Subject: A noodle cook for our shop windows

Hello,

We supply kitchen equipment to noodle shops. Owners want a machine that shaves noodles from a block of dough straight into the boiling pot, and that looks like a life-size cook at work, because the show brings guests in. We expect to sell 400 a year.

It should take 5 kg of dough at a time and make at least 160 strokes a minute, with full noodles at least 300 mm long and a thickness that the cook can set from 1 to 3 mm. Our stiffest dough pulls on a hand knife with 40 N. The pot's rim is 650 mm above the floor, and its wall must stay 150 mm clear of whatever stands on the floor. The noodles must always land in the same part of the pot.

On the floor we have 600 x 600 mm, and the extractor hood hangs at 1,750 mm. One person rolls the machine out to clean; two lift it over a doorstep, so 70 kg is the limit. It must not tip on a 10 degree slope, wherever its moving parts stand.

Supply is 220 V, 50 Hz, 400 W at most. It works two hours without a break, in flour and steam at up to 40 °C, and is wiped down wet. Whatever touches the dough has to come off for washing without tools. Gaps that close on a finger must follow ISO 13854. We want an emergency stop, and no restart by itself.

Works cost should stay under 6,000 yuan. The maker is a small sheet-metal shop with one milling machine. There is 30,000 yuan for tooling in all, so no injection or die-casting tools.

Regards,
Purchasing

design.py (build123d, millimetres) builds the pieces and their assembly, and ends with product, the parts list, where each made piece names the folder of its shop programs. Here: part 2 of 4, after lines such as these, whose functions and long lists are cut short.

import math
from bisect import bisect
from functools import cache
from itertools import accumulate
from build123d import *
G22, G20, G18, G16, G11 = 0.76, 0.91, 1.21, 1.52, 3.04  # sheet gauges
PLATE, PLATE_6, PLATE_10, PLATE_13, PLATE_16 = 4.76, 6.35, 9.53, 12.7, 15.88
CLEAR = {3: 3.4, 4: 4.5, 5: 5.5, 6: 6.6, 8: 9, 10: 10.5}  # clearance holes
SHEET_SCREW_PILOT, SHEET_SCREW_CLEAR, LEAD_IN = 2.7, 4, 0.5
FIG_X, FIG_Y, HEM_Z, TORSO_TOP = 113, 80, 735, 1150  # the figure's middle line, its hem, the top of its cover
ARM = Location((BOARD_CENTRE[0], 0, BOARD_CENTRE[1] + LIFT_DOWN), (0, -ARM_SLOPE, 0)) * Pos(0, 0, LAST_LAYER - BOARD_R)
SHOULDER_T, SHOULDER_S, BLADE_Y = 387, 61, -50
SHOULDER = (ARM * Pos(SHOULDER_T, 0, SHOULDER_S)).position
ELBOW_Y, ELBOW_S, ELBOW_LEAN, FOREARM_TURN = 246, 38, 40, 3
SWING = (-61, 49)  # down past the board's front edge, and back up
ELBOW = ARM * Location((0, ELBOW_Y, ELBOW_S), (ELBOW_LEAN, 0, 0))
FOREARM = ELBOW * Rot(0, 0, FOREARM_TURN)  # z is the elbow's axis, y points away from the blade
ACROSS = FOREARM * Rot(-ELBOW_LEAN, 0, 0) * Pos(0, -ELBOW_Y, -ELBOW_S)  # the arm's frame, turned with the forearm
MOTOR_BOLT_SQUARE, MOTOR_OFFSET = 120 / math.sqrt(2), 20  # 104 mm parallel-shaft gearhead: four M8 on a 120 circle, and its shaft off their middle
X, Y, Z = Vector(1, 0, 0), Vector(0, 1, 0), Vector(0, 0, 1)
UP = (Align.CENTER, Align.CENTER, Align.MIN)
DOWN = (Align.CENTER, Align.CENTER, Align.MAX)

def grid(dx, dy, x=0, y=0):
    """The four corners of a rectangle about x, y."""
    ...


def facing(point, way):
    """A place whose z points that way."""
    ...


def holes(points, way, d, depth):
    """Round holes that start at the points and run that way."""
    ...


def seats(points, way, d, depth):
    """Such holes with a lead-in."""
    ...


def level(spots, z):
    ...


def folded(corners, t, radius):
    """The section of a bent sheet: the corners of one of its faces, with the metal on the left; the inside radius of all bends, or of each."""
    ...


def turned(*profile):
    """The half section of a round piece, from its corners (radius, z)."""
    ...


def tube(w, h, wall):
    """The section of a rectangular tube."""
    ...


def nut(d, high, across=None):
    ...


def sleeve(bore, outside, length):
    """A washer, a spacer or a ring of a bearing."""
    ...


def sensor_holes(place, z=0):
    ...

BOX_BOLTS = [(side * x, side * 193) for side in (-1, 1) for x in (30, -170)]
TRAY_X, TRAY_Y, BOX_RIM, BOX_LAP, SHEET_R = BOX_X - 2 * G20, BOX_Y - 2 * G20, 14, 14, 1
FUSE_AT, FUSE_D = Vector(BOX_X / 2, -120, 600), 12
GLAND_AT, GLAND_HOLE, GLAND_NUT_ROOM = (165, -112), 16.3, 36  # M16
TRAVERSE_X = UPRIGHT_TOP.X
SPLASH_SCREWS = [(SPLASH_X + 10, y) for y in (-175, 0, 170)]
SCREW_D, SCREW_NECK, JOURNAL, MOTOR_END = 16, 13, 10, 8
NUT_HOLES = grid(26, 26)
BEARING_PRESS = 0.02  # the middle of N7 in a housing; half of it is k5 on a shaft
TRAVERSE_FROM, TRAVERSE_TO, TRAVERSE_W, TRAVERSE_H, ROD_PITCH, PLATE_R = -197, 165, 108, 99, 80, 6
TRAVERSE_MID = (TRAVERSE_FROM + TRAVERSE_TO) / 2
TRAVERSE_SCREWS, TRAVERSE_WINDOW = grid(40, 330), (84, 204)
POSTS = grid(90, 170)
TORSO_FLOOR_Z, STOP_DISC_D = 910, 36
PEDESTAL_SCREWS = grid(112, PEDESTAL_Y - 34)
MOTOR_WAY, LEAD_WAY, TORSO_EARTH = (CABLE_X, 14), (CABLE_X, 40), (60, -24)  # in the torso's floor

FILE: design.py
# ---------------------------------------------------------------- Torso, under the jacket
COVER_X, COVER_Y, COVER_Z, COVER_R, COVER_FLANGE = 186, 248, 745, 72, 16  # inside the wrap; at its lowest it stays 25 above the deck's upstand
COVER_TOP = TORSO_TOP - G22
COVER_SCREW_Y, COVER_SCREW_Z = COVER_Y / 2 - 10, (770, 960)
FRAME_X, FRAME_Y, FRAME_TOP, FRAME_R = 164, COVER_Y - 2 * G20, 1144, 60
MOTOR_X = SHOULDER.X - FIG_X
MOTOR_FACE_Y = FIG_Y + FRAME_Y / 2 - PLATE
MOTOR, GEARHEAD, MOTOR_LENGTH, MOTOR_PILOT, MOTOR_SHAFT_D, MOTOR_SHAFT = 104, 70, 222, 40, 15, 42
MOTOR_BOLTS = grid(MOTOR_BOLT_SQUARE, MOTOR_BOLT_SQUARE, MOTOR_OFFSET)  # its body lies behind its shaft
MOTOR_AT = Plane((SHOULDER.X, MOTOR_FACE_Y, SHOULDER.Z), x_dir=X, z_dir=Y).location
MOTOR_LEAD = Vector(MOTOR_OFFSET + MOTOR / 2 + 10, 26, -130)  # under its terminal box
BRIDGE, BRIDGE_WALL, BRIDGE_VENT, BRIDGE_Z, NECK_POST_D, NECK_POST_LENGTH = (38.1, 25.4), 1.6, 5, 1127, 28.575, 285
SIDE_SCREWS = [(-60, 940), (60, 940), (56, 1085)]
PAD_W, PAD_T, PAD_PITCH, PAD_DOWEL, GROMMET_HOLE = 20, 14.3, 85, 22, 10  # the arm stands off the frame on two pads, with two bolts and a dowel in each
ARM_PLATE_T = PLATE_6  # between the pads and the beam's end, the plate alone carries the arm
ARM_BOLTS, ARM_DOWELS = grid(PAD_PITCH, PAD_PITCH), [(side * PAD_PITCH / 2, -side * PAD_DOWEL) for side in (-1, 1)]  # x and z from the shaft
ARM_DOWEL, ARM_DOWEL_DEPTH, ARM_DOWEL_HOLE = (6, 16), 11, 6.1
SENSOR_WAY, SMALL_GLAND_HOLE, LEAD_HOLE = Vector(20, 0, -62), 12.3, 12  # there the stroke sensor's lead passes the arm's plate, and an M12 gland under the gearhead grips it
# Air comes in under the hem, rises through the floor's windows to the motor's cowl, and is blown out at the back.
FLOOR_WINDOWS = ((0, -68, 56, 68), (-54, 0, 36, 110))  # x, y, length, width
FAN, FAN_DEEP, FAN_Y, FAN_Z, FAN_HOLES = 92, 25, 58, 1020, grid(82.5, 82.5)
FAN_AT = Plane((COVER_X / 2, FAN_Y, FAN_Z), x_dir=Y, z_dir=X).location


def shoulders(width, top, bottom, radius):
    """The torso's outline from the side."""
    with BuildSketch() as outline:
        with Locations((0, bottom)):
            Rectangle(width, top - bottom, align=(Align.CENTER, Align.MIN))
        fillet(outline.vertices().group_by(Axis.Y)[-1], radius)
    return outline.sketch


def make_torso_wall():
    """The motor goes in from the front, with its cowl in the opening."""
    with BuildPart() as p:
        with BuildSketch(Plane.XZ.offset(FRAME_Y / 2)):
            add(shoulders(FRAME_X, FRAME_TOP, TORSO_FLOOR_Z + PLATE, FRAME_R))
            with Locations((MOTOR_X + MOTOR_OFFSET + MOTOR / 2 + 3, SHOULDER.Z - 14)):
                RectangleRounded(MOTOR + 80, MOTOR + 34, 8, align=(Align.MAX, Align.CENTER), mode=Mode.SUBTRACT)
            with Locations((-FRAME_X / 2, FRAME_TOP)):
                Rectangle(FRAME_X - BRIDGE[0] - 16, 100, mode=Mode.SUBTRACT)
        extrude(amount=-PLATE)
        holes([(x, -FRAME_Y / 2, z) for x, z in SIDE_SCREWS], Y, 4, PLATE)
    return p.part


def make_torso_frame():
    y = FRAME_Y / 2
    with BuildPart() as p:
        extrude(Plane.YZ * folded([(-y, TORSO_FLOOR_Z), (y, TORSO_FLOOR_Z), (y, FRAME_TOP)], PLATE, PLATE_R), FRAME_X / 2, both=True)
        extrude(Plane.XZ * shoulders(FRAME_X, FRAME_TOP, TORSO_FLOOR_Z - 10, FRAME_R), y + 1, both=True, mode=Mode.INTERSECT)
        with BuildSketch(Plane.XY.offset(TORSO_FLOOR_Z)):
            for dx, dy, w, h in FLOOR_WINDOWS:
                with Locations((dx, dy)):
                    RectangleRounded(w, h, 10)
        extrude(amount=PLATE, mode=Mode.SUBTRACT)
        holes(level([MOTOR_WAY], TORSO_FLOOR_Z), Z, GLAND_HOLE, PLATE)
        holes(level([LEAD_WAY], TORSO_FLOOR_Z), Z, GROMMET_HOLE, PLATE)
        holes(level(POSTS, TORSO_FLOOR_Z), Z, CLEAR[8], PLATE)
        holes([(0, 0, TORSO_FLOOR_Z)], Z, SCREW_D + 3, PLATE)
        holes(level([*NUT_HOLES, TORSO_EARTH], TORSO_FLOOR_Z), Z, 5, PLATE)
        holes([(MOTOR_X, y, SHOULDER.Z)], -Y, MOTOR_PILOT + 0.3, PLATE)
        holes([(MOTOR_X + dx, y, SHOULDER.Z + dz) for dx, dz in MOTOR_BOLTS], -Y, CLEAR[8], PLATE)
        holes([SENSOR_WAY + (MOTOR_X, y, SHOULDER.Z)], -Y, SMALL_GLAND_HOLE, PLATE)
        holes([(x, y, z) for x, z in SIDE_SCREWS], -Y, 4, PLATE)
    return p.part


def make_arm_pad():
    with BuildPart() as p:
        with BuildSketch():
            SlotCenterToCenter(PAD_PITCH, PAD_W, rotation=90)
        extrude(amount=PAD_T)
        holes([(0, side * PAD_PITCH / 2, 0) for side in (-1, 1)], Z, 8, PAD_T)
        seats([(0, PAD_DOWEL, PAD_T)], -Z, ARM_DOWEL[0], ARM_DOWEL_DEPTH)
    return p.part


def make_bridge():
    with BuildPart() as p:
        extrude(Plane.XZ * tube(*BRIDGE, BRIDGE_WALL), FRAME_Y / 2 - PLATE, both=True)
        holes([(0, 0, -BRIDGE[1] / 2)], Z, BRIDGE_VENT, BRIDGE_WALL)
    return p.part


def make_neck_post():
    return sleeve(NECK_POST_D - 2 * BRIDGE_WALL, NECK_POST_D, NECK_POST_LENGTH)


def side_cover(side):
    x, y, high = COVER_X / 2, side * COVER_Y / 2, COVER_TOP - COVER_R - 4 - COVER_Z
    corners = [(-x, y - side * COVER_FLANGE), (-x, y), (x, y), (x, y - side * COVER_FLANGE)]
    with BuildPart() as p:
        extrude(Plane.XY.offset(COVER_Z) * folded(corners[::-side], G20, SHEET_R), high, dir=Z)
        extrude(Plane.XZ.offset(-y) * shoulders(COVER_X - 2 * (G20 + SHEET_R), COVER_TOP, COVER_Z, COVER_R), G20, dir=-Y * side)
        holes([(-x, side * COVER_SCREW_Y, z) for z in COVER_SCREW_Z], X, SHEET_SCREW_PILOT, COVER_X)
        holes([(dx, y, z) for dx, z in SIDE_SCREWS], -Y * side, CLEAR[4], G20)
    return p.part


def make_right_cover():
    with BuildPart() as p:
        add(side_cover(1))
        with BuildSketch(Plane.XZ.offset(-COVER_Y / 2)):  # room for the arm's pads, the motor's bolts and the sensor's lead
            with Locations((MOTOR_X, SHOULDER.Z)):
                Polygon(ARM_BOLTS[0], (SENSOR_WAY.X, SENSOR_WAY.Z + 3), *MOTOR_BOLTS[2:], ARM_BOLTS[1], align=None)
            offset(amount=PAD_W / 2 + 2.5)
        extrude(amount=G20, mode=Mode.SUBTRACT)
    return p.part


def make_left_cover():
    return side_cover(-1)


def make_torso_wrap():
    x = COVER_X / 2
    with BuildPart() as p:
        extrude(Plane.XZ * folded([(-x, COVER_Z), (-x, COVER_TOP), (x, COVER_TOP), (x, COVER_Z)], G22, COVER_R), COVER_Y / 2, both=True)
        holes([(0, 0, COVER_TOP)], Z, NECK_POST_D + 1.5, G22)
        holes([(-x - G22, side * COVER_SCREW_Y, z) for side in (-1, 1) for z in COVER_SCREW_Z], X, SHEET_SCREW_CLEAR, COVER_X + 2 * G22)
        holes([(x, FAN_Y + y, FAN_Z + z) for y, z in FAN_HOLES], X, CLEAR[4], G22)
        with BuildSketch(Plane(FAN_AT)):
            with GridLocations(8.5, 0, 10, 1):
                SlotOverall(72, 6, rotation=90)
        extrude(amount=G22, mode=Mode.SUBTRACT)
    return p.part


def make_fan():
    """It blows toward +z, and its outlet lies at z = 0."""
    # Its rotor is drawn as part of it, with flat blades
    with BuildPart() as p:
        with BuildSketch():
            RectangleRounded(FAN, FAN, 5)
            Circle(FAN / 2 - 2, mode=Mode.SUBTRACT)
        extrude(amount=-FAN_DEEP)
        Cylinder(21, FAN_DEEP, align=DOWN)
        with PolarLocations(0, 4):
            Box(FAN / 2 - 1, 4, 3, align=(Align.MIN, Align.CENTER, Align.MAX))
        with Locations((0, 0, -14)):
            with PolarLocations(30, 5):
                Box(24, 22, 1.5, rotation=(45, 0, 0))
        holes(level(FAN_HOLES, 0), -Z, 4.3, FAN_DEEP)
    return p.part


def grommet(hole, bore, t):
    """It lines a hole in a plate that lies between z = 0 and its thickness."""
    r = hole / 2
    with BuildPart() as p:
        revolve(turned((bore / 2, -1.5), (r - 0.5, -1.5), (r + 0.6, 0), (r, 0), (r, t), (r + 1.5, t), (r + 1.5, t + 1.5), (bore / 2, t + 1.5)))
    return p.part


def make_grommet():
    return grommet(GROMMET_HOLE, 5, PLATE)


def make_arm_grommet():
    return grommet(LEAD_HOLE, 9, ARM_PLATE_T)


def make_gearmotor_case():
    """The gearhead's face lies at z = 0, and its shaft on the z axis; its y points down."""
    with BuildPart() as p:
        with BuildSketch():
            with Locations((MOTOR_OFFSET, 0)):
                RectangleRounded(MOTOR, MOTOR, 8)
        extrude(amount=-GEARHEAD - 12)
        with Locations((MOTOR_OFFSET, 0, -MOTOR_LENGTH)):
            Cylinder(MOTOR / 2 - 3, MOTOR_LENGTH - GEARHEAD, align=UP)
            Cylinder(MOTOR / 2, 45, align=UP)  # fan cowl
        with Locations((MOTOR_OFFSET + MOTOR / 2 - 10, 0, MOTOR_LEAD.Z)):
            Box(28, 2 * MOTOR_LEAD.Y, 60, align=(Align.MIN, Align.CENTER, Align.CENTER))
        Cylinder(MOTOR_PILOT / 2, 4, align=UP)
        holes([(0, 0, 4)], -Z, MOTOR_SHAFT_D + 0.05, 54)
        holes(level(MOTOR_BOLTS, 0), -Z, 8, 20)
    return p.part


# ---------------------------------------------------------------- Crank and rod
ARM_PLATE_Y = FIG_Y + FRAME_Y / 2 + PAD_T
ARM_FACE_Y = ARM_PLATE_Y + ARM_PLATE_T
CRANK_Y, CRANK_HUB_D, CRANK_HUB, CRANK_D, CRANK_T, CRANK_KEY, CRANK_SET_Z = 208, 36, 28, 113, 12, 5, 4.5
CRANK_KEYWAY = MOTOR_SHAFT_D / 2 + 2.3
ROCKER_LENGTH, ROCKER_W, ROCKER_SET = 58, 30, 4  # it is keyed so many degrees behind the forearm, which keeps the rod off the elbow's housing
ROCKER_AT = FOREARM * Rot(0, 0, -ROCKER_SET)
EYE_D, EYE_W, EYE_BALL, BALL_W, EYE_SHANK, EYE_OUT, PIN_SPACER = 28, 10.5, 19, 14, 48, 33, 5  # ISO 12240-4, bore 10
CRANK_BALL_Z = CRANK_HUB + CRANK_T + PIN_SPACER + BALL_W / 2
ROCKER_BALL, *ROCKER_ENDS = ((ROCKER_AT * Rot(0, 0, a) * Pos(0, ROCKER_LENGTH, ROCKER_W - PIN_SPACER - BALL_W / 2)).position for a in (0, *SWING))
CRANK_CENTRE = Vector(SHOULDER.X, CRANK_Y + CRANK_BALL_Z, SHOULDER.Z)
PIN_ANGLE, ROD_ROLL = 60, 4  # the crank's pin stands at this angle, its key at 90; the rod is free to roll a little on its two balls
TARGET_R, TARGET_D, TARGET_ANGLE = 36, 30, -15  # the hole that the stroke sensor sees as the board's step falls due; its rim and the hub lie outside the sensor's field


def linkage():
    """The crank's throw and the rod's length that give the forearm its swing."""
    near, far = (end - CRANK_CENTRE for end in ROCKER_ENDS)
    throw = round(math.hypot(far.X, far.Z) - math.hypot(near.X, near.Z)) / 2
    return throw, round(sum(math.hypot(math.hypot(e.X, e.Z) + reach, e.Y) for e, reach in ((near, throw), (far, -throw)))) / 2


def crank_angles():
    """In degrees about +y: where the crank points at the rocker, and how far past that it stands as drawn."""
    to = ROCKER_BALL - CRANK_CENTRE
    far = math.hypot(to.X, to.Z)
    return math.degrees(math.atan2(-to.Z, to.X)), math.degrees(math.acos((far ** 2 + THROW ** 2 + to.Y ** 2 - LINK ** 2) / (2 * far * THROW)))


THROW, LINK = linkage()
CRANK = Plane((SHOULDER.X, CRANK_Y, SHOULDER.Z), x_dir=X, z_dir=Y).location * Rot(0, 0, sum(crank_angles()) - PIN_ANGLE)
PIN_AT = Vector(THROW, 0).rotate(Axis.Z, PIN_ANGLE)
CRANK_BALL = (CRANK * Pos(PIN_AT + Z * CRANK_BALL_Z)).position
ROD_WAY = (ROCKER_BALL - CRANK_BALL).normalized()
ELBOW_AXIS = Plane(ELBOW).z_dir
EYES = [Plane(ball, x_dir=(pin - way * pin.dot(way)).rotate(Axis((0, 0, 0), ROD_WAY), ROD_ROLL), z_dir=way).location
        for ball, pin, way in ((CRANK_BALL, Y, ROD_WAY), (ROCKER_BALL, ELBOW_AXIS, -ROD_WAY))]
PIN_SPACER_BORE, PIN_SPACER_NOSE, PIN_SPACER_BASE, PIN_FILLET = 10.2, 13, 16, 0.6  # its base clears the fillet under an ISO 4762 head
LINK_D, LINK_TAP = 15.875, 22


def make_gearmotor_shaft():
    with BuildPart() as p:
        with Locations((0, 0, MOTOR_SHAFT)):
            Cylinder(MOTOR_SHAFT_D / 2 - 0.01, MOTOR_SHAFT + 49.95, align=DOWN)
        with Locations((0, MOTOR_SHAFT_D / 2 - 3, CRANK_Y - MOTOR_FACE_Y)):
            Box(CRANK_KEY, CRANK_KEY, 30, align=(Align.CENTER, Align.MIN, Align.MIN), mode=Mode.SUBTRACT)
    return p.part


def make_crank_disc():
    bore, top = MOTOR_SHAFT_D / 2, CRANK_HUB + CRANK_T
    with BuildPart() as p:
        revolve(turned((bore + LEAD_IN, 0), (CRANK_HUB_D / 2, 0), (CRANK_HUB_D / 2, CRANK_HUB), (CRANK_D / 2, CRANK_HUB), (CRANK_D / 2, top), (bore, top), (bore, LEAD_IN)))
        Box(CRANK_KEY, CRANK_KEYWAY, top, align=(Align.CENTER, Align.MIN, Align.MIN), mode=Mode.SUBTRACT)  # DIN 6885
        holes([(0, CRANK_HUB_D / 2, CRANK_SET_Z)], -Y, 5, CRANK_HUB_D / 2)
        holes([PIN_AT + Z * top], -Z, 10, CRANK_T)
        holes([Vector(TARGET_R, 0, top).rotate(Axis.Z, TARGET_ANGLE)], -Z, TARGET_D, CRANK_T)
    return p.part


def make_rod_end():
    """Its pin lies along x, its shank along z."""
    with BuildPart() as p:
        with Locations(facing((0, 0, 0), X)):
            Cylinder(EYE_D / 2, EYE_W)
        Cylinder(5, EYE_SHANK, align=UP)
        Sphere(EYE_BALL / 2 + 0.03, rotation=(0, 90, 0), mode=Mode.SUBTRACT)
    return p.part


def make_rod_end_ball():
    with BuildPart() as p:
        Sphere(EYE_BALL / 2)
        Box(EYE_D, EYE_D, BALL_W, mode=Mode.INTERSECT)
        Cylinder(5.01, BALL_W, mode=Mode.SUBTRACT)
    return p.part


def make_connecting_rod():
    long = LINK - 2 * EYE_OUT
    with BuildPart() as p:
        Cylinder(LINK_D / 2, long, align=UP)
        holes([(0, 0, 0)], Z, 10, LINK_TAP)
        holes([(0, 0, long)], -Z, 10, LINK_TAP)
    return p.part


# ---------------------------------------------------------------- Upper arm, in its sleeve
DRUM_R, ARM_END, ARM_TOP, ARM_KINK, ARM_BOTTOM, PILLAR_LENGTH = 74, 66, 111, 228, 24, 70
ARM_NOSE, NOSE_TOP, NOSE_FLAP = 36, 64, 22  # the case reaches on under the elbow's guard: how far, how high, and the flap at its end
ARM_SIDE = ARM * Plane.XZ.location  # x is t, y is s, z points inboard
ARM_PILLARS = [(SHOULDER_T + 68, SHOULDER_S), (150, 22), (290, 8)]
BEAM, BEAM_WALL, BEAM_S, BEAM_END = 25.4, 2, 40, 300
ARM_SLOT_T, ARM_SLOT = 162, (240, 15)  # it lightens the plate, and the beam covers it
STROKE_ANGLE = 44  # the stroke sensor's spot lies behind the shaft, so many degrees below it
STROKE_SPOT = (X * TARGET_R).rotate(Axis.Y, STROKE_ANGLE)
SENSOR_OUT = (SENSOR_WAY - STROKE_SPOT).normalized()  # its tail points at the grommet, so that its lead turns straight away from the crank disc
STROKE_SENSOR = Plane(Vector(SHOULDER.X, ARM_FACE_Y, SHOULDER.Z) + STROKE_SPOT, x_dir=Y.cross(SENSOR_OUT), z_dir=Y).location
HOUSING_FRONT, HOUSING_BACK, HOUSING_W, HOUSING_FROM, HOUSING_TO, HOUSING_LIP, HOUSING_LIP_D = 25.4, 31.75, 50.8, -20, 28, 3, 37
BEARING_6004 = (20, 27, 42, 12)
ELBOW_SEAT, ELBOW_JOURNAL = BEARING_6004[2] - BEARING_PRESS, BEARING_6004[0] + BEARING_PRESS / 2
RETAINER_SCREWS, RETAINER_TAP = grid(39, 39), 11
ELBOW_BEARINGS = (HOUSING_FROM + 0.2, HOUSING_TO - HOUSING_LIP - BEARING_6004[3])  # the lower one stays 0.2 off the retainer
COLLAR_D, HUB_W, HUB_T, ELBOW_KEY = 25.4, 38.1, 25.4, 6
HUB_SPACER = (BEARING_6004[0] + 0.1, COLLAR_D, 30.5)  # on it hub and knife bar swing 25 clear of all that is fixed, as ISO 13854 asks for a finger
HUB_FROM = ROCKER_W + PLATE_10 + HUB_SPACER[2]
HUB_TO = HUB_FROM + HUB_T
BEARING_SPACER = (HOUSING_LIP_D, BEARING_6004[2] - 0.2, ELBOW_BEARINGS[1] - ELBOW_BEARINGS[0] - BEARING_6004[3])  # the press pushes from outer ring to outer ring
ROCKER_SPACER = (BEARING_6004[0] + 0.1, COLLAR_D, ROCKER_W - HOUSING_TO + HOUSING_LIP)
ELBOW_KEYWAY, ELBOW_KEYSEAT = BEARING_6004[0] / 2 + 2.8, BEARING_6004[0] / 2 - 3.5  # DIN 6885, from the axis
ELBOW_KEYS = ((HUB_TO - 20, 20), (ROCKER_W + PLATE_10 - 8, 8))  # where each begins, and its length
SHAFT_FROM, SHAFT_TO, SHAFT_PLAY, SHAFT_TAP = HOUSING_FROM - 2, HUB_TO - 1, 0.03, 18
# The guard shuts in the rocker and its rod end over their whole swing. The corners of its inside, in the elbow's frame:
GUARD = ((28, -HOUSING_W / 2), (-27, -HOUSING_W / 2), (-61, 28), (-61, 46), (-27, 76), (64, 76), (64, 69))
GUARD_FROM, GUARD_TO, GUARD_TAP, GUARD_HOLE = -7, 44, 9, COLLAR_D + 2.6
GUARD_SCREWS, LID_SCREW, LID_LAPS = [(x, -HOUSING_W / 2, 16) for x in (-19, 22)], (52, GUARD[4][1], 36), (10, 30)  # the lid's laps reach down so far
GUSSET, GUSSET_S, TOP_GUSSET = 26, 55, 41  # two gussets on the arm's plate shut the corners that the leaning guard leaves open
GUSSETS = [ARM * Location((ARM_NOSE + G11, ARM_PLATE_Y - GUSSET * math.sin(math.radians(ELBOW_LEAN)), GUSSET_S), (ELBOW_LEAN, 0, 0)) * Plane((0, 0, 0), x_dir=-Z, z_dir=-X).location,
           ARM * Plane((ARM_END, ARM_FACE_Y, ARM_TOP - 2 * G22), x_dir=Y, z_dir=X).location]


def drum_tangent(t, s, side):
    """Where a line from that point touches the shoulder's drum."""
    away = Vector(t - SHOULDER_T, s - SHOULDER_S)
    return Vector(SHOULDER_T, SHOULDER_S) + away.normalized().rotate(Axis.Z, side * math.degrees(math.acos(DRUM_R / away.length))) * DRUM_R


def arm_outline():
    top, bottom = drum_tangent(ARM_KINK, ARM_TOP, -1), drum_tangent(ARM_NOSE, ARM_BOTTOM, 1)
    with BuildSketch() as outline:
        with BuildLine():
            Polyline(top, (ARM_KINK, ARM_TOP), (ARM_END, ARM_TOP), (ARM_END, NOSE_TOP), (ARM_NOSE, NOSE_TOP), (ARM_NOSE, ARM_BOTTOM), bottom)
            ThreePointArc(bottom, (SHOULDER_T + DRUM_R, SHOULDER_S), top)
        make_face()
    return outline.sketch


def on_arm(point):
    """A point of the product, as t and s."""
    p = (ARM.inverse() * Pos(point)).position
    return p.X, p.Z


def make_pin_spacer():
    """Its nose, at the top, bears on the rod end's ball."""
    bore = PIN_SPACER_BORE / 2
    with BuildPart() as p:
        revolve(turned((bore + PIN_FILLET, 0), (PIN_SPACER_BASE / 2, 0), (PIN_SPACER_BASE / 2, 1), (PIN_SPACER_NOSE / 2, PIN_SPACER), (bore, PIN_SPACER), (bore, PIN_FILLET)))
    return p.part


def make_rocker_spacer():
    return sleeve(*ROCKER_SPACER)


def make_hub_spacer():
    return sleeve(*HUB_SPACER)


def make_bearing_spacer():
    return sleeve(*BEARING_SPACER)


def make_arm_plate():
    from_shaft = lambda spots: level([on_arm(SHOULDER + Vector(dx, 0, dz)) for dx, dz in spots], 0)
    with BuildPart() as p:
        extrude(arm_outline(), ARM_PLATE_T, dir=Z)
        with BuildSketch():
            with Locations((ARM_SLOT_T, BEAM_S)):
                SlotOverall(*ARM_SLOT)
        extrude(amount=ARM_PLATE_T, mode=Mode.SUBTRACT)
        holes([(SHOULDER_T, SHOULDER_S, 0)], Z, CRANK_HUB_D + 3, ARM_PLATE_T)
        holes(from_shaft(ARM_BOLTS), Z, CLEAR[8], ARM_PLATE_T)
        seats([(t, s, ARM_PLATE_T) for t, s, _ in from_shaft(ARM_DOWELS)], -Z, ARM_DOWEL_HOLE, ARM_PLATE_T)
        holes(level([on_arm(h) for h in sensor_holes(STROKE_SENSOR)], 0), Z, 3, ARM_PLATE_T)
        holes(level([on_arm(SHOULDER + SENSOR_WAY)], 0), Z, LEAD_HOLE, ARM_PLATE_T)
        holes(level(ARM_PILLARS, 0), Z, 4, ARM_PLATE_T)
    return p.part


def make_arm_beam():
    with BuildPart() as p:
        extrude(Plane.YZ * tube(BEAM, BEAM, BEAM_WALL), BEAM_END - HOUSING_BACK, dir=X)
    return p.part


def make_arm_cover():
    """A flap at its nose shuts the corner under the guard's floor against a finger."""
    x, square = ARM_NOSE - 2, 3
    with BuildPart() as p:
        extrude(Plane.XZ.offset(-ARM_BOTTOM) * folded([(x, NOSE_FLAP), (x, 0), (ARM_NOSE, 0)], G22, SHEET_R), NOSE_TOP - ARM_BOTTOM, dir=Y)
        with BuildSketch(Plane.YZ.offset(x)):
            Polygon((NOSE_TOP, square), (NOSE_TOP, NOSE_FLAP), (NOSE_TOP - (NOSE_FLAP - square) * math.tan(math.radians(ELBOW_LEAN)), NOSE_FLAP), align=None)
        extrude(amount=G22, mode=Mode.SUBTRACT)
        extrude(arm_outline(), G22, dir=Z)
        holes(level(ARM_PILLARS, 0), Z, CLEAR[4], G22)
    return p.part


def make_arm_rim():
    top, bottom = drum_tangent(ARM_KINK, ARM_TOP, -1), drum_tangent(ARM_NOSE, ARM_BOTTOM, 1)
    centre, deep = Vector(SHOULDER_T, SHOULDER_S), PILLAR_LENGTH - 0.5
    with BuildPart() as p:
        extrude(folded([top, (ARM_KINK, ARM_TOP), (ARM_END, ARM_TOP)], G22, SHEET_R), deep, dir=Z)
        with BuildSketch():
            inner = [centre + (v - centre) * (1 - G22 / DRUM_R) for v in (top, bottom)]
            end = Vector(ARM_NOSE, ARM_BOTTOM)
            with BuildLine():
                Polyline(inner[1], end + inner[1] - bottom, end, bottom)
                ThreePointArc(bottom, centre + X * DRUM_R, top)
                Line(top, inner[0])
                ThreePointArc(inner[0], centre + X * (DRUM_R - G22), inner[1])
            make_face()
        extrude(amount=deep, dir=Z)
    return p.part


def make_elbow_housing():
    with BuildPart() as p:
        with Locations((-HOUSING_FRONT, 0, HOUSING_FROM)):
            Box(HOUSING_FRONT + HOUSING_BACK, HOUSING_W, HOUSING_TO - HOUSING_FROM, align=(Align.MIN, Align.CENTER, Align.MIN))
        seats([(0, 0, HOUSING_FROM)], Z, ELBOW_SEAT, HOUSING_TO - HOUSING_FROM - HOUSING_LIP)
        holes([(0, 0, HOUSING_TO)], -Z, HOUSING_LIP_D, HOUSING_LIP)
        holes(level(RETAINER_SCREWS, HOUSING_FROM), Z, 4, RETAINER_TAP)
        holes(GUARD_SCREWS, Y, 4, GUARD_TAP)
    return p.part


def make_guard_rim():
    with BuildPart() as p:
        extrude(Plane.XY.offset(GUARD_FROM) * folded(GUARD, G22, SHEET_R), GUARD_TO - SHEET_R - GUARD_FROM, dir=Z)
        holes(GUARD_SCREWS, -Y, CLEAR[4], G22)
        holes([LID_SCREW], Y, SHEET_SCREW_PILOT, G22)
    return p.part


def guard_outline():
    with BuildSketch() as outline:
        Polygon((GUARD[-1][0], 6), *GUARD[-2::-1], align=None)
        offset(amount=G22)
    return outline.sketch


def make_guard_top():
    """A lid with a lap over each side of the rim. Only the round spacer turns in its hole."""
    inner, outer = GUARD[0][1] - G22, GUARD[4][1] + G22
    with BuildPart() as p:
        extrude(Plane.XY.offset(GUARD_TO) * guard_outline(), G22, dir=Z)
        with Locations((0, (inner + outer) / 2, GUARD_TO)):
            Box(4 * HOUSING_W, outer - inner - 2 * SHEET_R, G22, align=UP, mode=Mode.INTERSECT)
        for corners, last in (([(inner, LID_LAPS[0]), (inner, GUARD_TO), (inner + 10, GUARD_TO)], GUARD[0][0]),
                              ([(outer - 10, GUARD_TO), (outer, GUARD_TO), (outer, LID_LAPS[1])], GUARD[5][0])):
            extrude(Plane.YZ.offset(GUARD[1][0]) * folded(corners, G22, SHEET_R), last - GUARD[1][0], dir=X)
        holes([(0, 0, GUARD_TO)], Z, GUARD_HOLE, G22)
        holes(GUARD_SCREWS, -Y, CLEAR[4], 2 * G22)
        holes([LID_SCREW], Y, SHEET_SCREW_CLEAR, 2 * G22)
    return p.part


def make_guard_floor():
    """Its notch slides over the elbow's housing."""
    with BuildPart() as p:
        extrude(guard_outline(), G22, dir=Z)
        with Locations((-HOUSING_FRONT - 1, HOUSING_W / 2 + 1, 0)):
            Box(2 * HOUSING_W, 2 * HOUSING_W, G22, align=(Align.MIN, Align.MAX, Align.MIN), mode=Mode.SUBTRACT)
    return p.part


def gusset(length):
    with BuildPart() as p:
        with BuildSketch():
            Polygon((0, 0), (0, -length * math.tan(math.radians(ELBOW_LEAN))), (length, 0), align=None)
        extrude(amount=G11)
    return p.part


def make_guard_gusset():
    return gusset(GUSSET)


def make_top_gusset():
    return gusset(TOP_GUSSET)


def make_retainer():
    with BuildPart() as p:
        with BuildSketch():
            RectangleRounded(HOUSING_W, HOUSING_W, 4)
            Circle(HOUSING_LIP_D / 2, mode=Mode.SUBTRACT)
        extrude(amount=-G11)
        holes(level(RETAINER_SCREWS, 0), -Z, CLEAR[4], G11)
    return p.part


def elbow_shaft_profile():
    seat, collar = ELBOW_JOURNAL / 2, COLLAR_D / 2
    end, low, high = (BEARING_6004[0] - SHAFT_PLAY) / 2, ELBOW_BEARINGS[0], ELBOW_BEARINGS[1]
    return [(end - LEAD_IN, SHAFT_FROM), (end, SHAFT_FROM + LEAD_IN), (end, low - 1), (seat, low), (seat, low + BEARING_6004[3]), (collar, low + BEARING_6004[3]),
            (collar, high), (seat, high), (seat, high + BEARING_6004[3]), (end, high + BEARING_6004[3] + 1), (end, SHAFT_TO - LEAD_IN), (end - LEAD_IN, SHAFT_TO)]


def make_elbow_shaft():
    with BuildPart() as p:
        revolve(turned((0, SHAFT_FROM), *elbow_shaft_profile(), (0, SHAFT_TO)))
        holes([(0, 0, SHAFT_TO)], -Z, 8, SHAFT_TAP)
        with BuildSketch(Plane.XZ.offset(-ELBOW_KEYSEAT)):  # keyseats
            for start, length in ELBOW_KEYS:
                with Locations((0, start + length / 2)):
                    SlotCenterToCenter(length, ELBOW_KEY, rotation=90)
        extrude(amount=-4, mode=Mode.SUBTRACT)
    return p.part

def make_rocker():
    bore = BEARING_6004[0]
    with BuildPart() as p:
        with BuildSketch():
            Circle(19)
            with Locations((0, ROCKER_LENGTH)):
                Circle(11)
            lean = (19 - 11) / ROCKER_LENGTH
            flank = [(r * math.sqrt(1 - lean ** 2), y + r * lean) for r, y in ((19, 0), (11, ROCKER_LENGTH))]
            Polygon(*flank, *((-x, y) for x, y in flank[::-1]), align=None)
        extrude(amount=PLATE_10)
        seats([(0, 0, 0)], Z, bore, PLATE_10)
        with Locations(Rot(0, 0, ROCKER_SET)):
            Box(ELBOW_KEY, ELBOW_KEYWAY, PLATE_10, align=(Align.CENTER, Align.MIN, Align.MIN), mode=Mode.SUBTRACT)
        holes([(0, ROCKER_LENGTH, 0)], Z, 10, PLATE_10)
    return p.part


# ---------------------------------------------------------------- Forearm and blade
BAR_D, BAR_DROOP = 15.875, 11
BAR_WALL, BAR_R, BAR_W, BAR_SOCKET, BAR_OUT, BAR_BEFORE, BAR_BEYOND = 2, 28, HUB_FROM + HUB_T / 2, 16, 58, 8, 149
WRIST = FOREARM * Location((0, -BAR_OUT, BAR_W), (BAR_DROOP - ELBOW_LEAN, 0, 0)) * Pos(0, -BAR_BEFORE, 0) * Rot(90, 0, -90)  # z runs along the knife bar, x points down
BAR_HOLE, BAR_CLAMP = 16, 15.9
HUB_BACK, HUB_LENGTH, HUB_SLIT, HUB_SLIT_TO, HUB_SCREWS = 19, 63, 1.6, 14, [(-13.5, -37), (13.5, -37)]
BAR_SCREW_Y, BAR_SCREW_HOLE = -22, 4.1  # an M4 screw through the bar clocks it in its clamp
HOLDER, HOLDER_W, HOLDER_TOP, HOLDER_FROM, HOLDER_SET = 25.4, 22.225, 13.5, 128, 12  # the bore lies low, to leave a full thread above it
THUMB_LENGTH, THUMB_POINT, THUMB_HOLE = 20, 4.8, 6.1  # the screw passes the bar's upper wall, which clocks and catches the holder, and presses on the lower
# The blade is a gouge, bevelled on the outside and pitched by more than its bevel. So only its edge touches the dough, its trough throws
# the noodle up and forward, and on the way back it runs clear in its own groove.
BLADE_T, BLADE_W, BLADE_R, BLADE_BEVEL, BLADE_PITCH, BLADE_STOCK = G16, 28, 4, 12, 20, 0.2
BLADE_FLANK, BLADE_WING, BLADE_LIP, FLANK_SLOPE, WING_SLOPE, LIP_SLOPE = 55, 60, 32, -45, 48, 133
BLADE_SHARP, BLADE_SCREW_AT, BLADE_TAP = (19, 34), (34, 49), 9  # from the vee: the edge on flank and wing, and the screws
BLADE_EDGE = BLADE_STOCK - BLADE_W / 2
HOLDER_AT = WRIST * Location((0, 0, HOLDER_FROM), BLADE_PITCH)
BLADE_PLANE = Plane((0, 0, 0), x_dir=Z, z_dir=-Y)  # on the holder: x runs along the knife bar, y up


def bar_corners():
    return [Vector(0, -BAR_SOCKET, BAR_W), Vector(0, -BAR_OUT, BAR_W), (FOREARM.inverse() * WRIST * Pos(0, 0, BAR_BEYOND)).position]


def make_forearm_hub():
    """Its slit jaws squeeze the knife bar."""
    mouth = HUB_BACK - HUB_LENGTH
    with BuildPart() as p:
        with Locations((0, mouth, BAR_W)):
            Box(HUB_W, HUB_LENGTH, HUB_T, align=(Align.CENTER, Align.MIN, Align.CENTER))
        seats([(0, 0, HUB_FROM)], Z, BEARING_6004[0], HUB_T)
        with Locations((0, 0, HUB_FROM)):
            Box(ELBOW_KEY, ELBOW_KEYWAY, HUB_T, align=(Align.CENTER, Align.MIN, Align.MIN), mode=Mode.SUBTRACT)
        seats([(0, mouth, BAR_W)], Y, BAR_CLAMP, -mouth - BAR_SOCKET)
        with Locations((0, -HUB_SLIT_TO, BAR_W)):
            Box(HUB_W, HUB_LENGTH, HUB_SLIT, align=(Align.CENTER, Align.MAX, Align.CENTER), mode=Mode.SUBTRACT)
        holes(level(HUB_SCREWS, HUB_TO), -Z, CLEAR[6], HUB_T / 2)
        holes(level(HUB_SCREWS, HUB_FROM), Z, 6, HUB_T / 2)
        holes([(0, BAR_SCREW_Y, HUB_TO)], -Z, CLEAR[4], HUB_T / 2)
        holes([(0, BAR_SCREW_Y, HUB_FROM)], Z, 4, HUB_T / 2)
    return p.part


THUMB_ON_BAR = Plane(FOREARM.inverse() * HOLDER_AT * Pos(-BAR_D / 2, 0, HOLDER_SET))


def make_knife_bar():
    with BuildPart() as p:
        with BuildLine() as path:
            FilletPolyline(*bar_corners(), radius=BAR_R)
        with BuildSketch(Plane(bar_corners()[0], z_dir=-Y)):
            Circle(BAR_D / 2)
            Circle(BAR_D / 2 - BAR_WALL, mode=Mode.SUBTRACT)
        sweep(path=path.wire())
        holes([(0, BAR_SCREW_Y, HUB_FROM)], Z, BAR_SCREW_HOLE, HUB_T)
        holes([THUMB_ON_BAR.origin - THUMB_ON_BAR.x_dir], THUMB_ON_BAR.x_dir, THUMB_HOLE, BAR_D / 2)
    return p.part


def heading(degrees):
    return X.rotate(Axis.Z, degrees)


def blade_vee():
    """The corner of the blade's underside, so placed that the bottom of its edge lies on the line of the cut."""
    cut = ((WRIST * Pos(0, 0, HOLDER_FROM)).inverse() * ACROSS * Pos(0, BLADE_Y, 0)).position
    pitch = math.radians(BLADE_PITCH)
    edge = (cut.X + BLADE_EDGE * math.sin(pitch)) / math.cos(pitch)
    return Vector(round(cut.Z), -round(edge - BLADE_R + TROUGH_IN))


TROUGH_IN = (BLADE_R + BLADE_T) / math.cos(math.radians(WING_SLOPE - FLANK_SLOPE) / 2)
VEE = blade_vee()
TROUGH = VEE + heading(90 + (FLANK_SLOPE + WING_SLOPE) / 2) * TROUGH_IN  # the centre of its bend


def blade_face(slope, point):
    """A plane on the blade's underside: its x runs along the blade, away from the holder, and its z into the metal."""
    way = BLADE_PLANE.from_local_coords(heading(slope))
    return Plane(BLADE_PLANE.from_local_coords(point), x_dir=way, z_dir=way.cross(Y))


FLANK, WING = blade_face(FLANK_SLOPE, VEE), blade_face(WING_SLOPE, VEE)
BLADE_SCREWS = [FLANK.from_local_coords((-along, 0, 0)) for along in BLADE_SCREW_AT]


def make_blade_holder():
    """Its z runs along the knife bar, and its top faces -x. The blade's flank lies on its mitred end."""
    with BuildPart() as p:
        with Locations((HOLDER / 2 - HOLDER_TOP, 0, 0)):
            Box(HOLDER, HOLDER_W, VEE.X, align=UP)
        split(bisect_by=FLANK, keep=Keep.BOTTOM)
        seats([(0, 0, 0)], Z, BAR_HOLE, BAR_BEYOND - HOLDER_FROM)
        holes([(-HOLDER_TOP, 0, HOLDER_SET)], X, 6, HOLDER_TOP)
        holes(BLADE_SCREWS, -FLANK.z_dir, 4, BLADE_TAP)
    return p.part


def blade_blank():
    """Down from the holder to the trough that cuts, up its wing, and back over as a guard."""
    wing = VEE + heading(WING_SLOPE) * BLADE_WING
    corners = [VEE - heading(FLANK_SLOPE) * BLADE_FLANK, VEE, wing, wing + heading(LIP_SLOPE) * BLADE_LIP]
    with BuildPart() as p:
        extrude(BLADE_PLANE * folded(corners, BLADE_T, BLADE_R), BLADE_W / 2, both=True)
        holes(BLADE_SCREWS, FLANK.z_dir, CLEAR[4], BLADE_T)
    return p.part


def make_blade():
    rise, start = math.tan(math.radians(BLADE_BEVEL)), FLANK.from_local_coords((-BLADE_SHARP[0], 0, 0))
    with BuildPart() as p:
        add(blade_blank())
        with BuildLine() as edge:
            FilletPolyline(start, FLANK.origin, WING.from_local_coords((BLADE_SHARP[1], 0, 0)), radius=BLADE_R + BLADE_T)
        with BuildSketch(Plane(start, x_dir=Y, z_dir=FLANK.x_dir)):
            Polygon((BLADE_EDGE - 1, BLADE_T + rise), (BLADE_EDGE - 1, -1), (BLADE_EDGE + (BLADE_T + 1) / rise, -1), align=None)
        sweep(path=edge.wire(), mode=Mode.SUBTRACT)  # one bevel, along the flank, round the trough and up the wing
    return p.part


def make_thumb_screw():
    with BuildPart() as p:
        revolve(turned((0, -THUMB_LENGTH), (THUMB_POINT / 2, -THUMB_LENGTH), (3, 0.6 - THUMB_LENGTH), (3, 0), (6, 0), (6, 10), (11.5, 10), (12, 10.5), (12, 14.5), (11.5, 15), (0, 15)))
    return p.part


# ---------------------------------------------------------------- Electrics in the box
SUPPLY, SUPPLY_AT, SUPPLY_EARS = (97, 159, 30), (-12, 108), [(42, -84), (-42, 84)]
DRIVER, DRIVERS_AT, DRIVER_EARS = (34, 104, 75), [(-47, -52), (-9, -52)], [(0, -56), (0, 56)]
CONTACTOR, CONTACTOR_AT, CONTACTOR_EARS = (45, 58, 57), (30, -160), [(-28, -20), (28, 20)]
CAPACITOR, CAPACITOR_AT, CAPACITOR_EARS = (30, 58, 44), (-40, -158), [(0, -35), (0, 35)]
TERMINALS, TERMINALS_AT, TERMINAL_EARS = (44, 22, 18), (112, -165), [(-28, 0), (28, 0)]
EAR_T, EARTH_STUDS = 2, [(160, -168), (182, -168), (182, -146)]  # one each for the cord, the supply and the motor
EARTH_LUG, LOCK_WASHER = (5.3, 10, 1), (5.3, 10, 0.6)
CLIP_AT, CLIP_WAYS, CLIP_Z = (178, 30), ((12.5, 4), (20, 7)), 4.5  # its screw; x and bore of each loop, and their height
PCB, PCB_AT, PCB_HOLES, PCB_PILLAR, PCB_T = (120, 76), (72, -84), [*grid(110, 66), (-6, -13), (-6, 13)], 10, 1.6
PCB_PLUGS = {"supply": (-42, 28), "stop": (-27, 28), "coil": (-13, 28), "lift driver": (4, 28), "traverse driver": (21, 28),
             "buttons": (-29, -30), "left": (0, -30), "right": (13, -30),
             "top": (26, -30), "bottom": (39, -30), "stroke": (39, 28), "drawer": (-44, 0)}
UNITS = ((SUPPLY_AT, SUPPLY_EARS), *((at, DRIVER_EARS) for at in DRIVERS_AT), (CONTACTOR_AT, CONTACTOR_EARS), (CAPACITOR_AT, CAPACITOR_EARS), (TERMINALS_AT, TERMINAL_EARS))


def shifted(spots, at):
    return [(at[0] + x, at[1] + y) for x, y in spots]


UNIT_SCREWS = [*(s for at, ears in UNITS for s in shifted(ears, at)), CLIP_AT]
BASE_TAPS = {3: shifted(PCB_HOLES, PCB_AT), 4: UNIT_SCREWS + SPLASH_SCREWS, 5: EARTH_STUDS,
             6: [*BOX_BOLTS, *shifted(PEDESTAL_SCREWS, (FIG_X, FIG_Y)), *shifted(TRAVERSE_SCREWS, (TRAVERSE_X, TRAVERSE_MID))]}
# The screws of each unit's terminals, on its top: x, y
SUPPLY_POLES = {n: (x, -70) for n, x in zip(("L", "N", "PE", "-1", "-2", "+1", "+2"), range(-33, 34, 11))}
DRIVER_POLES = {"signal": (0, -34), "-": (0, -4), "+": (0, 8), "motor": (0, 34)}
CONTACTOR_POLES = {"1": (-12, -22), "3": (0, -22), "A1": (14, -22), "2": (-12, 22), "4": (0, 22), "A2": (14, 22), "13": (14, -8), "14": (14, 8)}
CAPACITOR_POLES = {"1": (0, 12), "2": (0, -12)}
TERMINAL_POLES = {"L": (-14, 0), "N": (0, 0), "PE": (14, 0)}
POLE_H = 2


def unit(size, ears, poles):
    """A bought unit, screwed down at two points."""
    # Its feet or holes are drawn as ears, and its covered terminals as studs on top
    with BuildPart() as p:
        Box(*size, align=UP)
        fillet(p.edges().filter_by(Axis.Z), 2)
        with Locations(*ears):
            Box(14, 14, EAR_T, align=UP)
        holes(level(ears, 0), Z, CLEAR[4], EAR_T)
        with Locations(*level(poles.values(), size[2])):
            Cylinder(3.5, POLE_H, align=UP)
    return p.part


def make_power_supply():
    with BuildPart() as p:
        add(unit(SUPPLY, SUPPLY_EARS, SUPPLY_POLES))
        with Locations((0, 12, SUPPLY[2])):
            with GridLocations(0, 14, 1, 8):
                Box(76, 5, 2, mode=Mode.SUBTRACT)
    return p.part


def make_stepper_driver():
    with BuildPart() as p:
        add(unit(DRIVER, DRIVER_EARS, DRIVER_POLES))
        with Locations(*((DRIVER[0] / 2, y, 8) for y in range(-40, 41, 10))):  # fins
            Box(16, 6, DRIVER[2], align=UP, mode=Mode.SUBTRACT)
    return p.part


def make_contactor():
    return unit(CONTACTOR, CONTACTOR_EARS, CONTACTOR_POLES)


def make_capacitor():
    return unit(CAPACITOR, CAPACITOR_EARS, CAPACITOR_POLES)


def make_terminal_block():
    return unit(TERMINALS, TERMINAL_EARS, TERMINAL_POLES)


def make_cable_clip():
    with BuildPart() as p:
        Box(14, 12, EAR_T, align=UP)
        with Locations((7, 0, 0)):
            Box(18, 12, 2 * CLIP_Z + 0.5, align=(Align.MIN, Align.CENTER, Align.MIN))
        for x, d in CLIP_WAYS:
            holes([(x, -6, CLIP_Z)], Y, d, 12)
        holes([(0, 0, 0)], Z, CLEAR[4], EAR_T)
    return p.part


def make_earth_lock_washer():
    """DIN 6798 A, pressed flat."""
    with BuildPart() as p:
        add(sleeve(*LOCK_WASHER))
        with PolarLocations(LOCK_WASHER[1] / 2, 12):
            Box(2.4, 0.6, LOCK_WASHER[2], align=UP, mode=Mode.SUBTRACT)
    return p.part


def make_fuse_holder():
    with BuildPart() as p:
        revolve(turned((0, -34), (4, -34), (4, -12), (FUSE_D / 2, -12), (FUSE_D / 2, 0), (8, 0), (8, 3), (6.5, 3), (6.5, 11), (0, 11)))
    return p.part


def make_gland():
    with BuildPart() as p:
        revolve(turned((4.1, -8), (8, -8), (8, 0), (7.6, 0), (7.6, 5.5), (10.6, 5.5), (10.6, 19), (7.6, 25), (4.1, 25)))
        add(nut(8.2, 3.5, 19))
    return p.part


def make_small_gland():
    with BuildPart() as p:
        revolve(turned((2.6, -8), (6, -8), (6, 5.5), (8.35, 5.5), (8.35, 17), (6, 22), (2.6, 22)))
        add(nut(5.2, 3.5, 15))
    return p.part


def make_mains_plug():
    """Chinese three-pin plug, GB 1002, lying on the floor; its cord enters at the origin."""
    with BuildPart() as p:
        with BuildSketch():
            Polygon((0, -6), (14, -7), (24, -17), (42, -17), (42, 17), (24, 17), (14, 7), (0, 6), align=None)
        extrude(amount=14, both=True)
        with Locations((42, -8, -5), (42, 8, -5), (42, 0, 8)):
            Box(18, 1.5, 6.4, align=(Align.MIN, Align.CENTER, Align.CENTER))
    return p.part


def make_control_board():
    with BuildPart() as p:
        with BuildSketch():
            Rectangle(*PCB)
            with Locations(*PCB_HOLES):
                Circle(1.6, mode=Mode.SUBTRACT)
        extrude(amount=PCB_T)
    return p.part


# ---------------------------------------------------------------- Sculpted shapes
# A row is one section: its centre x, y, z, its tilt about y, its reach to -x and to +x, its half width,
# its corner radius (ROUND: all curve) and how full the corners are (2: an ellipse).
# A swell is a ridge or furrow on the skin: from, to, half width, height.
ROUND, FOLD_CLOTH, FOLD_ROLL = 150, 40, 0.2  # a fold takes up so much cloth, and its crest rolls over by this part of its depth


def ring(row, counts):
    """Points round one section, evenly spaced in each quarter; counts: to the back, to the front."""
    x, y, z, tilt, front, back, half, corner, full = row
    place, points = Plane(Location((x, y, z), (0, tilt, 0))), []
    for sx, sy in ((1, 1), (-1, 1), (-1, -1), (1, -1)):
        deep, count = (back, counts[0]) if sx > 0 else (front, counts[1])
        a, b = min(corner, deep), min(corner, half)
        turns = [k * math.pi / 120 for k in range(61)]
        fine = [(deep, 0), *((deep - a + a * abs(math.cos(t)) ** (2 / full), half - b + b * math.sin(t) ** (2 / full)) for t in turns), (0, half)][::sx * sy]
        run = [0, *accumulate(math.dist(p, q) for p, q in zip(fine, fine[1:]))]
        for k in range(count):
            i = bisect(run, s := run[-1] * k / count) - 1
            u, v = (p + (q - p) * (s - run[i]) / (run[i + 1] - run[i]) for p, q in zip(fine[i], fine[i + 1]))
            points.append(place.origin + place.x_dir * (sx * u) + place.y_dir * (sy * v))
    return points


def even(rows, count):
    """Rows at even steps, on curves that pass through the given ones and never overshoot them."""
    steps = [max(map(math.dist, map(tuple, ring(a[:9], (1, 1))), map(tuple, ring(b[:9], (1, 1))))) + FOLD_CLOTH * (b[10] - a[10]) for a, b in zip(rows, rows[1:])]
    rates = [[(v - u) / h for u, v in zip(a, b)] for a, b, h in zip(rows, rows[1:], steps)]
    slopes = [rates[0], *([2 * p * q / (p + q) if p * q > 0 else 0 for p, q in zip(a, b)] for a, b in zip(rates, rates[1:])), rates[-1]]
    run, out = [0, *accumulate(steps)], []
    for i in range(count):
        k = min(bisect(run, s := run[-1] * i / (count - 1)), len(steps)) - 1
        t, h = (s - run[k]) / steps[k], steps[k]
        out.append([(1 + 2 * t) * (1 - t) ** 2 * a + t * (1 - t) ** 2 * h * p + t * t * (3 - 2 * t) * b + t * t * (t - 1) * h * q
                    for a, b, p, q in zip(rows[k], rows[k + 1], slopes[k], slopes[k + 1])])
    return out


def normals(net):
    return [[(r[(j + 1) % len(r)] - r[j - 1]).cross(net[min(i + 1, len(net) - 1)][j] - net[max(i - 1, 0)][j]).normalized()
             for j in range(len(r))] for i, r in enumerate(net)]


def rise(point, swells):
    """How far the swells lift the skin at a point."""
    p, total = tuple(point), 0
    for a, b, width, height in swells:
        way = [v - u for u, v in zip(a, b)]
        t = min(max(sum(w * (c - u) for w, c, u in zip(way, p, a)) / (sum(w * w for w in way) or 1), 0), 1)
        total += height * math.exp(-(math.dist(p, [u + t * w for u, w in zip(a, way)]) / width) ** 2)
    return total


@cache
def skin(rows, swells, mesh, pleats=(), folds=()):
    """The net of points on a shape. pleats: how many run along it, what is left of them toward +x, and their depth at each row.
    folds run round it; at each row: how many lie before it, and their depth toward +x and toward -x."""
    count, left, depths = pleats or (0, 1, [0] * len(rows))
    laid = even([(*r, d, *f) for r, d, f in zip(rows, depths, folds or [(0, 0, 0)] * len(rows))], mesh[0])
    net = [ring(r[:9], mesh[1:]) for r in laid]
    turns = [math.tau * j / len(net[0]) for j in range(len(net[0]))]
    wave = [math.cos(count * t + 1.2 * math.sin(3 * t)) * (1 - (1 - left) * math.cos(t / 2) ** 4) for t in turns]
    points = []
    for i, (ps, ns, r) in enumerate(zip(net, normals(net), laid)):
        pleat, before, back, front = r[9:]
        points.append([])
        for p, n, w, t, last, following in zip(ps, ns, wave, turns, net[max(i - 1, 0)], net[min(i + 1, len(net) - 1)]):
            depth, phase = front + (back - front) * math.cos(t / 2) ** 2, math.tau * before + 0.6 * math.sin(t + before)
            roll = (last - following).normalized() * (FOLD_ROLL * depth * math.sin(2 * phase))
            points[-1].append(p + n * (rise(p, swells) + pleat * w + depth * math.sin(phase)) + roll)
    return points, laid


def lining(rows, swells, mesh, pleats=(), folds=(), wall=0, shut=(False, False)):
    """The net, a wall further in. It is open at each end that isn't shut."""
    net, laid = skin(rows, swells, mesh, pleats, folds)
    broad, _ = skin(rows, tuple(s for s in swells if s[2] > 2 * wall), mesh, pleats, folds)
    inside = [[p - n * wall for p, n in zip(ps, ns)] for ps, ns in zip(net, normals(broad))]
    for end, way in ((0, 1), (-1, -1)):
        face = Plane(Location(laid[end][:3], (0, laid[end][3], 0)))
        inside[end] = [p - face.z_dir * ((p - face.origin).dot(face.z_dir) - way * wall * shut[end]) for p in inside[end]]
    return inside


def curve(points, first, last):
    """A smooth part of the closed curve through the points. A trace of a crease at its ends marks the seams."""
    points = points * 3
    ways = [(points[k + 1] - points[k]) * share + (points[k] - points[k - 1]) * (1 - share) for k, share in ((first, 0.52), (last, 0.48))]
    return Edge.make_spline(points[first:last + 1], ways, parameters=list(range(last - first + 1)), scale=False)


def lofted(net, back, front):
    right, left = back, back + 2 * front
    return Solid.make_loft([Wire([curve(r, right, left), curve(r, left, right + len(r))]) for r in net])


@cache
def sculpted(*shape, wall=0, shut=(False, False)):
    """A smooth solid through the rows, with a seam down each side; with wall, the room inside it."""
    return lofted(lining(*shape, wall=wall, shut=shut), *shape[2][1:])


def hollow(*shape, wall, shut=(False, False)):
    """The wall of a sculpted shape."""
    solids = sculpted(*shape), sculpted(*shape, wall=wall, shut=shut)
    faces = [f for s in solids for f in s.faces().filter_by(GeomType.BSPLINE)]
    ends = [s.faces().filter_by(GeomType.PLANE).sort_by_distance(shape[0][0][:3]) for s in solids]
    for closed, outer, inner in zip(shut, *ends):
        faces += [outer, inner] if closed else [Face(outer.outer_wire(), [inner.outer_wire()])]
    return Solid(Shell(faces)).fix()


def half_hollow(*shape, wall):
    """The half of that wall on the -y side."""
    sections = []
    for pair in zip(lining(*shape), lining(*shape, wall=wall)):
        n = len(pair[0])
        outer, inner = (curve([Vector(p.X, p.Y * (k % (n // 2) != 0), p.Z) for k, p in enumerate(r)], n // 2, n) for r in pair)
        sections.append(Wire([outer, Edge.make_line(outer @ 1, inner @ 1), inner, Edge.make_line(inner @ 0, outer @ 0)]))
    return Solid.make_loft(sections)


def both(*swells):
    """The swells, and their twins on the other side of the figure."""
    return (*swells, *(((a[0], -a[1], a[2]), (b[0], -b[1], b[2]), w, h) for a, b, w, h in swells))


# ---------------------------------------------------------------- The figure
CLOTH = 1  # jacket twill with its interlining
VINYL, NECK_HOLE = 3, 29  # the head's wall, and the holes in its floor and crown by which it slips over the neck post
HAT_TILT, BROW_Z, BROW_FRONT, BROW_BACK, BROW_HALF, BROW_FULL = 23, 170, 104, 88, 73, 2.3  # the line on which the hat sits
HEAD = (((0, 0, 0, 0, 37, 37, 36, ROUND, 2), (0, 0, 2, 0, 42, 42, 41, ROUND, 2), (0, 0, 9, 0, 45, 45, 44, ROUND, 2),
         (0, 0, 48, 0, 47, 43, 43, ROUND, 2), (0, 0, 63, 0, 56, 43, 44, ROUND, 2), (0, 0, 69, 0, 76, 43, 45, ROUND, 1.85),
         (0, 0, 79, 0, 88, 44, 49, ROUND, 1.9), (0, 0, 102, 3, 92, 48, 58, ROUND, 2.1), (0, 0, 128, 10, 94, 60, 66, ROUND, 2.3),
         (0, 0, 149, 16, 96, 75, 70, ROUND, 2.4), (0, 0, BROW_Z, HAT_TILT, BROW_FRONT, BROW_BACK, BROW_HALF, ROUND, BROW_FULL),
         (0, 0, 205, HAT_TILT, 85, 94, 67, ROUND, 2.1), (0, 0, 240, HAT_TILT, 54, 80, 52, ROUND, 2),
         (8, 0, 255, HAT_TILT, 40, 46, 34, ROUND, 2), (14, 0, 263, HAT_TILT, 12, 12, 10, ROUND, 2)),
        (((-94, 0, 172), (-93, 0, 142), 7.5, 4.5),  # bridge of the nose
         ((-93, 0, 152), (-93, 0, 142), 11, 6),
         ((-93, 0, 136), (-93, 0, 136), 10, 9),  # its tip
         ((-88, 0, 82), (-88, 0, 82), 17, 4),  # chin
         ((-92, -9, 110), (-92, 9, 110), 5.5, 3.5),  # lips
         ((-91, -8, 100), (-91, 8, 100), 5.5, 3.5),
         ((-92, -7, 105), (-92, 7, 105), 2.6, -2),
         *both(((-91, 14, 105), (-87, 22, 105), 2.8, -1.6),  # corners of the mouth
               ((-92, 12, 131), (-92, 12, 131), 6.5, 4.5),  # wings of the nose
               ((-93, 23, 173), (-85, 42, 173), 12, -6),  # eye sockets
               ((-92, 28, 172), (-88, 37, 172), 7, 4.5),  # eyes
               ((-94, 19, 175), (-91, 29, 180), 2.8, 1.1), ((-90, 34, 180), (-82, 47, 174), 2.8, 1.1),  # lids
               ((-93, 21, 166), (-84, 44, 166), 2.8, -1),
               ((-96, 14, 190), (-80, 50, 191), 6, 2),  # brows
               ((-79, 42, 143), (-79, 42, 143), 20, 3),  # cheeks
               ((0, 63, 122), (0, 69, 146), 10, 8), ((-9, 66, 131), (-8, 68, 141), 6.5, -3))),  # ears, and their hollows
        (104, 18, 44))
HEAD_AT = Pos(FIG_X, FIG_Y, TORSO_TOP)


def make_head():
    with BuildPart() as p:
        add(sculpted(*HEAD))
        add(sculpted(*HEAD, wall=VINYL, shut=(True, True)), mode=Mode.SUBTRACT)
        holes([(0, 0, -VINYL)], Z, NECK_HOLE, NECK_POST_LENGTH)
    return p.part


BAND_H, BAND_SET = 58, -8
HAT_AT = HEAD_AT * Location((0, 0, BROW_Z), (0, HAT_TILT, 0))
BAND_TOP = (BAND_SET, 0, BAND_H, 0, 91, 95, 74, ROUND, 2.1)
BAND = (((0, 0, 0, 0, BROW_FRONT + CLOTH, BROW_BACK + CLOTH, BROW_HALF + CLOTH, ROUND, BROW_FULL),
         (-2, 0, 14, 0, 106, 92, 76, ROUND, 2.3), (-5, 0, 36, 0, 101, 93, 75, ROUND, 2.2), BAND_TOP), (), (8, 12, 12))
CROWN = (((BAND_SET, 0, 0, *BAND_TOP[3:]), (-9, 0, 10, 0, 94, 98, 77, ROUND, 2.1), (-12, 0, 33, -2, 110, 104, 89, ROUND, 2.1),
          (-14, 0, 55, -4, 116, 103, 94, ROUND, 2.1), (-14, 0, 74, -6, 104, 90, 83, ROUND, 2), (-14, 0, 87, -7, 62, 58, 54, ROUND, 2),
          (-14, 0, 99, -7, 26, 26, 26, ROUND, 2), (-14, 0, 102, -7, 8, 8, 8, ROUND, 2)),
         (), (34, 32, 32), (13, 1, (0, 1.5, 4.5, 4, 3, 0.8, 0, 0)))


def make_hat_band():
    with BuildPart() as p:
        add(hollow(*BAND, wall=CLOTH))
    return p.part


def make_hat_crown():
    with BuildPart() as p:
        add(hollow(*CROWN, wall=CLOTH, shut=(False, True)))
    return p.part


def make_hat_piping():
    rows = [(*BAND_TOP[:2], z, 0, *(reach + out for reach in BAND_TOP[4:7]), *BAND_TOP[7:]) for z, out in ((-3, 1.2), (-1.5, 1.9), (0, 1.2))]
    with BuildPart() as p:
        add(hollow(tuple(rows), (), (3, 12, 12), wall=1.2))
    return p.part


def hat_tack_at():
    spot, normal = sculpted(*BAND).find_intersection_points(Axis((0, 0, 30), Vector(-1, 0, 0).rotate(Axis.Z, 12)))[-1]
    return HAT_AT * facing(spot, normal)


def make_hat_tack():
    with BuildPart() as p:
        revolve(turned((0, 0), (3.5, 0), (2.5, 1.2), (0, 1.6)))
    return p.part


COLLAR_Z, COLLAR_TILT, COLLAR_H = 17, -12, 35
COLLAR_AT = HEAD_AT * Location((0, 0, COLLAR_Z), (0, COLLAR_TILT, 0))
COLLAR = (((0, 0, 0, 0, 64, 59, 57, ROUND, 2), (1, 0, 16, 0, 62, 56, 55, ROUND, 2), (4, 0, COLLAR_H, 0, 57, 52, 50, ROUND, 2)),
          (((-64, 0, 0), (-53, 0, COLLAR_H), 3, 1.6),), (6, 10, 36))  # its ends lap at the front


def make_collar():
    with BuildPart() as p:
        add(hollow(*COLLAR, wall=CLOTH))
    return p.part


JACKET_DEEP, JACKET_HALF, JACKET_R, JACKET_NECK = 101, 134, 18, TORSO_TOP + COLLAR_Z - HEM_Z
JACKET_AT = Pos(FIG_X, FIG_Y, HEM_Z)
JACKET = (((0, 0, 0, 0, JACKET_DEEP, JACKET_DEEP, JACKET_HALF, JACKET_R, 2), (0, 0, 340, 0, JACKET_DEEP, JACKET_DEEP, JACKET_HALF, JACKET_R, 2),
           (0, 0, 372, 0, 97, 97, JACKET_HALF, JACKET_R, 2), (0, 0, 400, 0, 84, 84, JACKET_HALF, JACKET_R, 2),
           (0, 0, 419, -3, 73, 68, 131, 26, 2), (0, 0, JACKET_NECK - 4, -7, 68, 63, 100, 50, 2),
           (0, 0, JACKET_NECK, COLLAR_TILT, 65, 60, 59, 65, 2), (0, 0, JACKET_NECK + 5, COLLAR_TILT, 54, 52, 51, 54, 2),
           (0, 0, JACKET_NECK + 16, -7, 51, 48, 48, 51, 2), (0, 0, JACKET_NECK + 27, 0, 51, 46, 47, 51, 2)),
          (((-101, -84, 300), (-98, -116, 316), 10, 2.5), ((-101, -84, 258), (-100, -118, 270), 10, 2.5),
           ((-101, -100, 20), (-101, -92, 170), 12, 2.5), ((-101, 96, 10), (-101, 102, 250), 11, 2.5),  # drape of the front
           *(((-101, 38, z), (-101, 8, z + 20), 8, 1.8) for z in (166, 272)),  # puckers between the buttons
           ((-68, -JACKET_HALF, 270), (-62, -JACKET_HALF, 348), 7, 1.6), ((-57, -JACKET_HALF, 362), (-30, -JACKET_HALF, 394), 7, 1.6),  # seam of the left armhole
           *(((x, -JACKET_HALF, 4), (x + 18, -JACKET_HALF, 46), 8, 2.5) for x in (-20, 20, 54)),  # gathers above the hem
           ((101, -60, 0), (101, -44, 280), 16, -2.5), ((101, 60, 0), (101, 50, 180), 16, -2.5)),  # drape of the back
          (72, 28, 28))
JACKET_ARMHOLE = Plane((MOTOR_X, JACKET_HALF, SHOULDER.Z - HEM_Z), x_dir=X, z_dir=Y)
JACKET_BUTTONS = [(-JACKET_DEEP, y, z) for y in (-46, 46) for z in (123, 230, 337)]
PIPING = ((0, 416), (-3, 376), (57, 353), (60, 340), (60, 3))  # y and z of the front flap's edge
PIPING_R = 2


# Jacket and right sleeve open along the underarm, from hem to cuff, and shut with hook and loop tape; so they go round the bolted arm
JACKET_SLIT, SLEEVE_SLIT, SLIT_W, TAPE = 6, 57, 1, (16, 2)  # behind the shaft, and below it
ARMHOLE = (ARM_BOLTS[0], (SENSOR_WAY.X, SENSOR_WAY.Z + 6), *ARM_BOLTS[2:], (SENSOR_WAY.X, -SENSOR_WAY.Z - 6), ARM_BOLTS[1])  # round the arm's pads and the sensor's lead
VENT, MESH, MESH_T = Plane((JACKET_DEEP, FAN_Y, FAN_Z - HEM_Z), x_dir=Y, z_dir=X), FAN + 18, 0.5  # a net over the fan's outlet
SKIVE, OPENING_R = 1.5, PAD_W / 2  # the armhole hangs on the pads
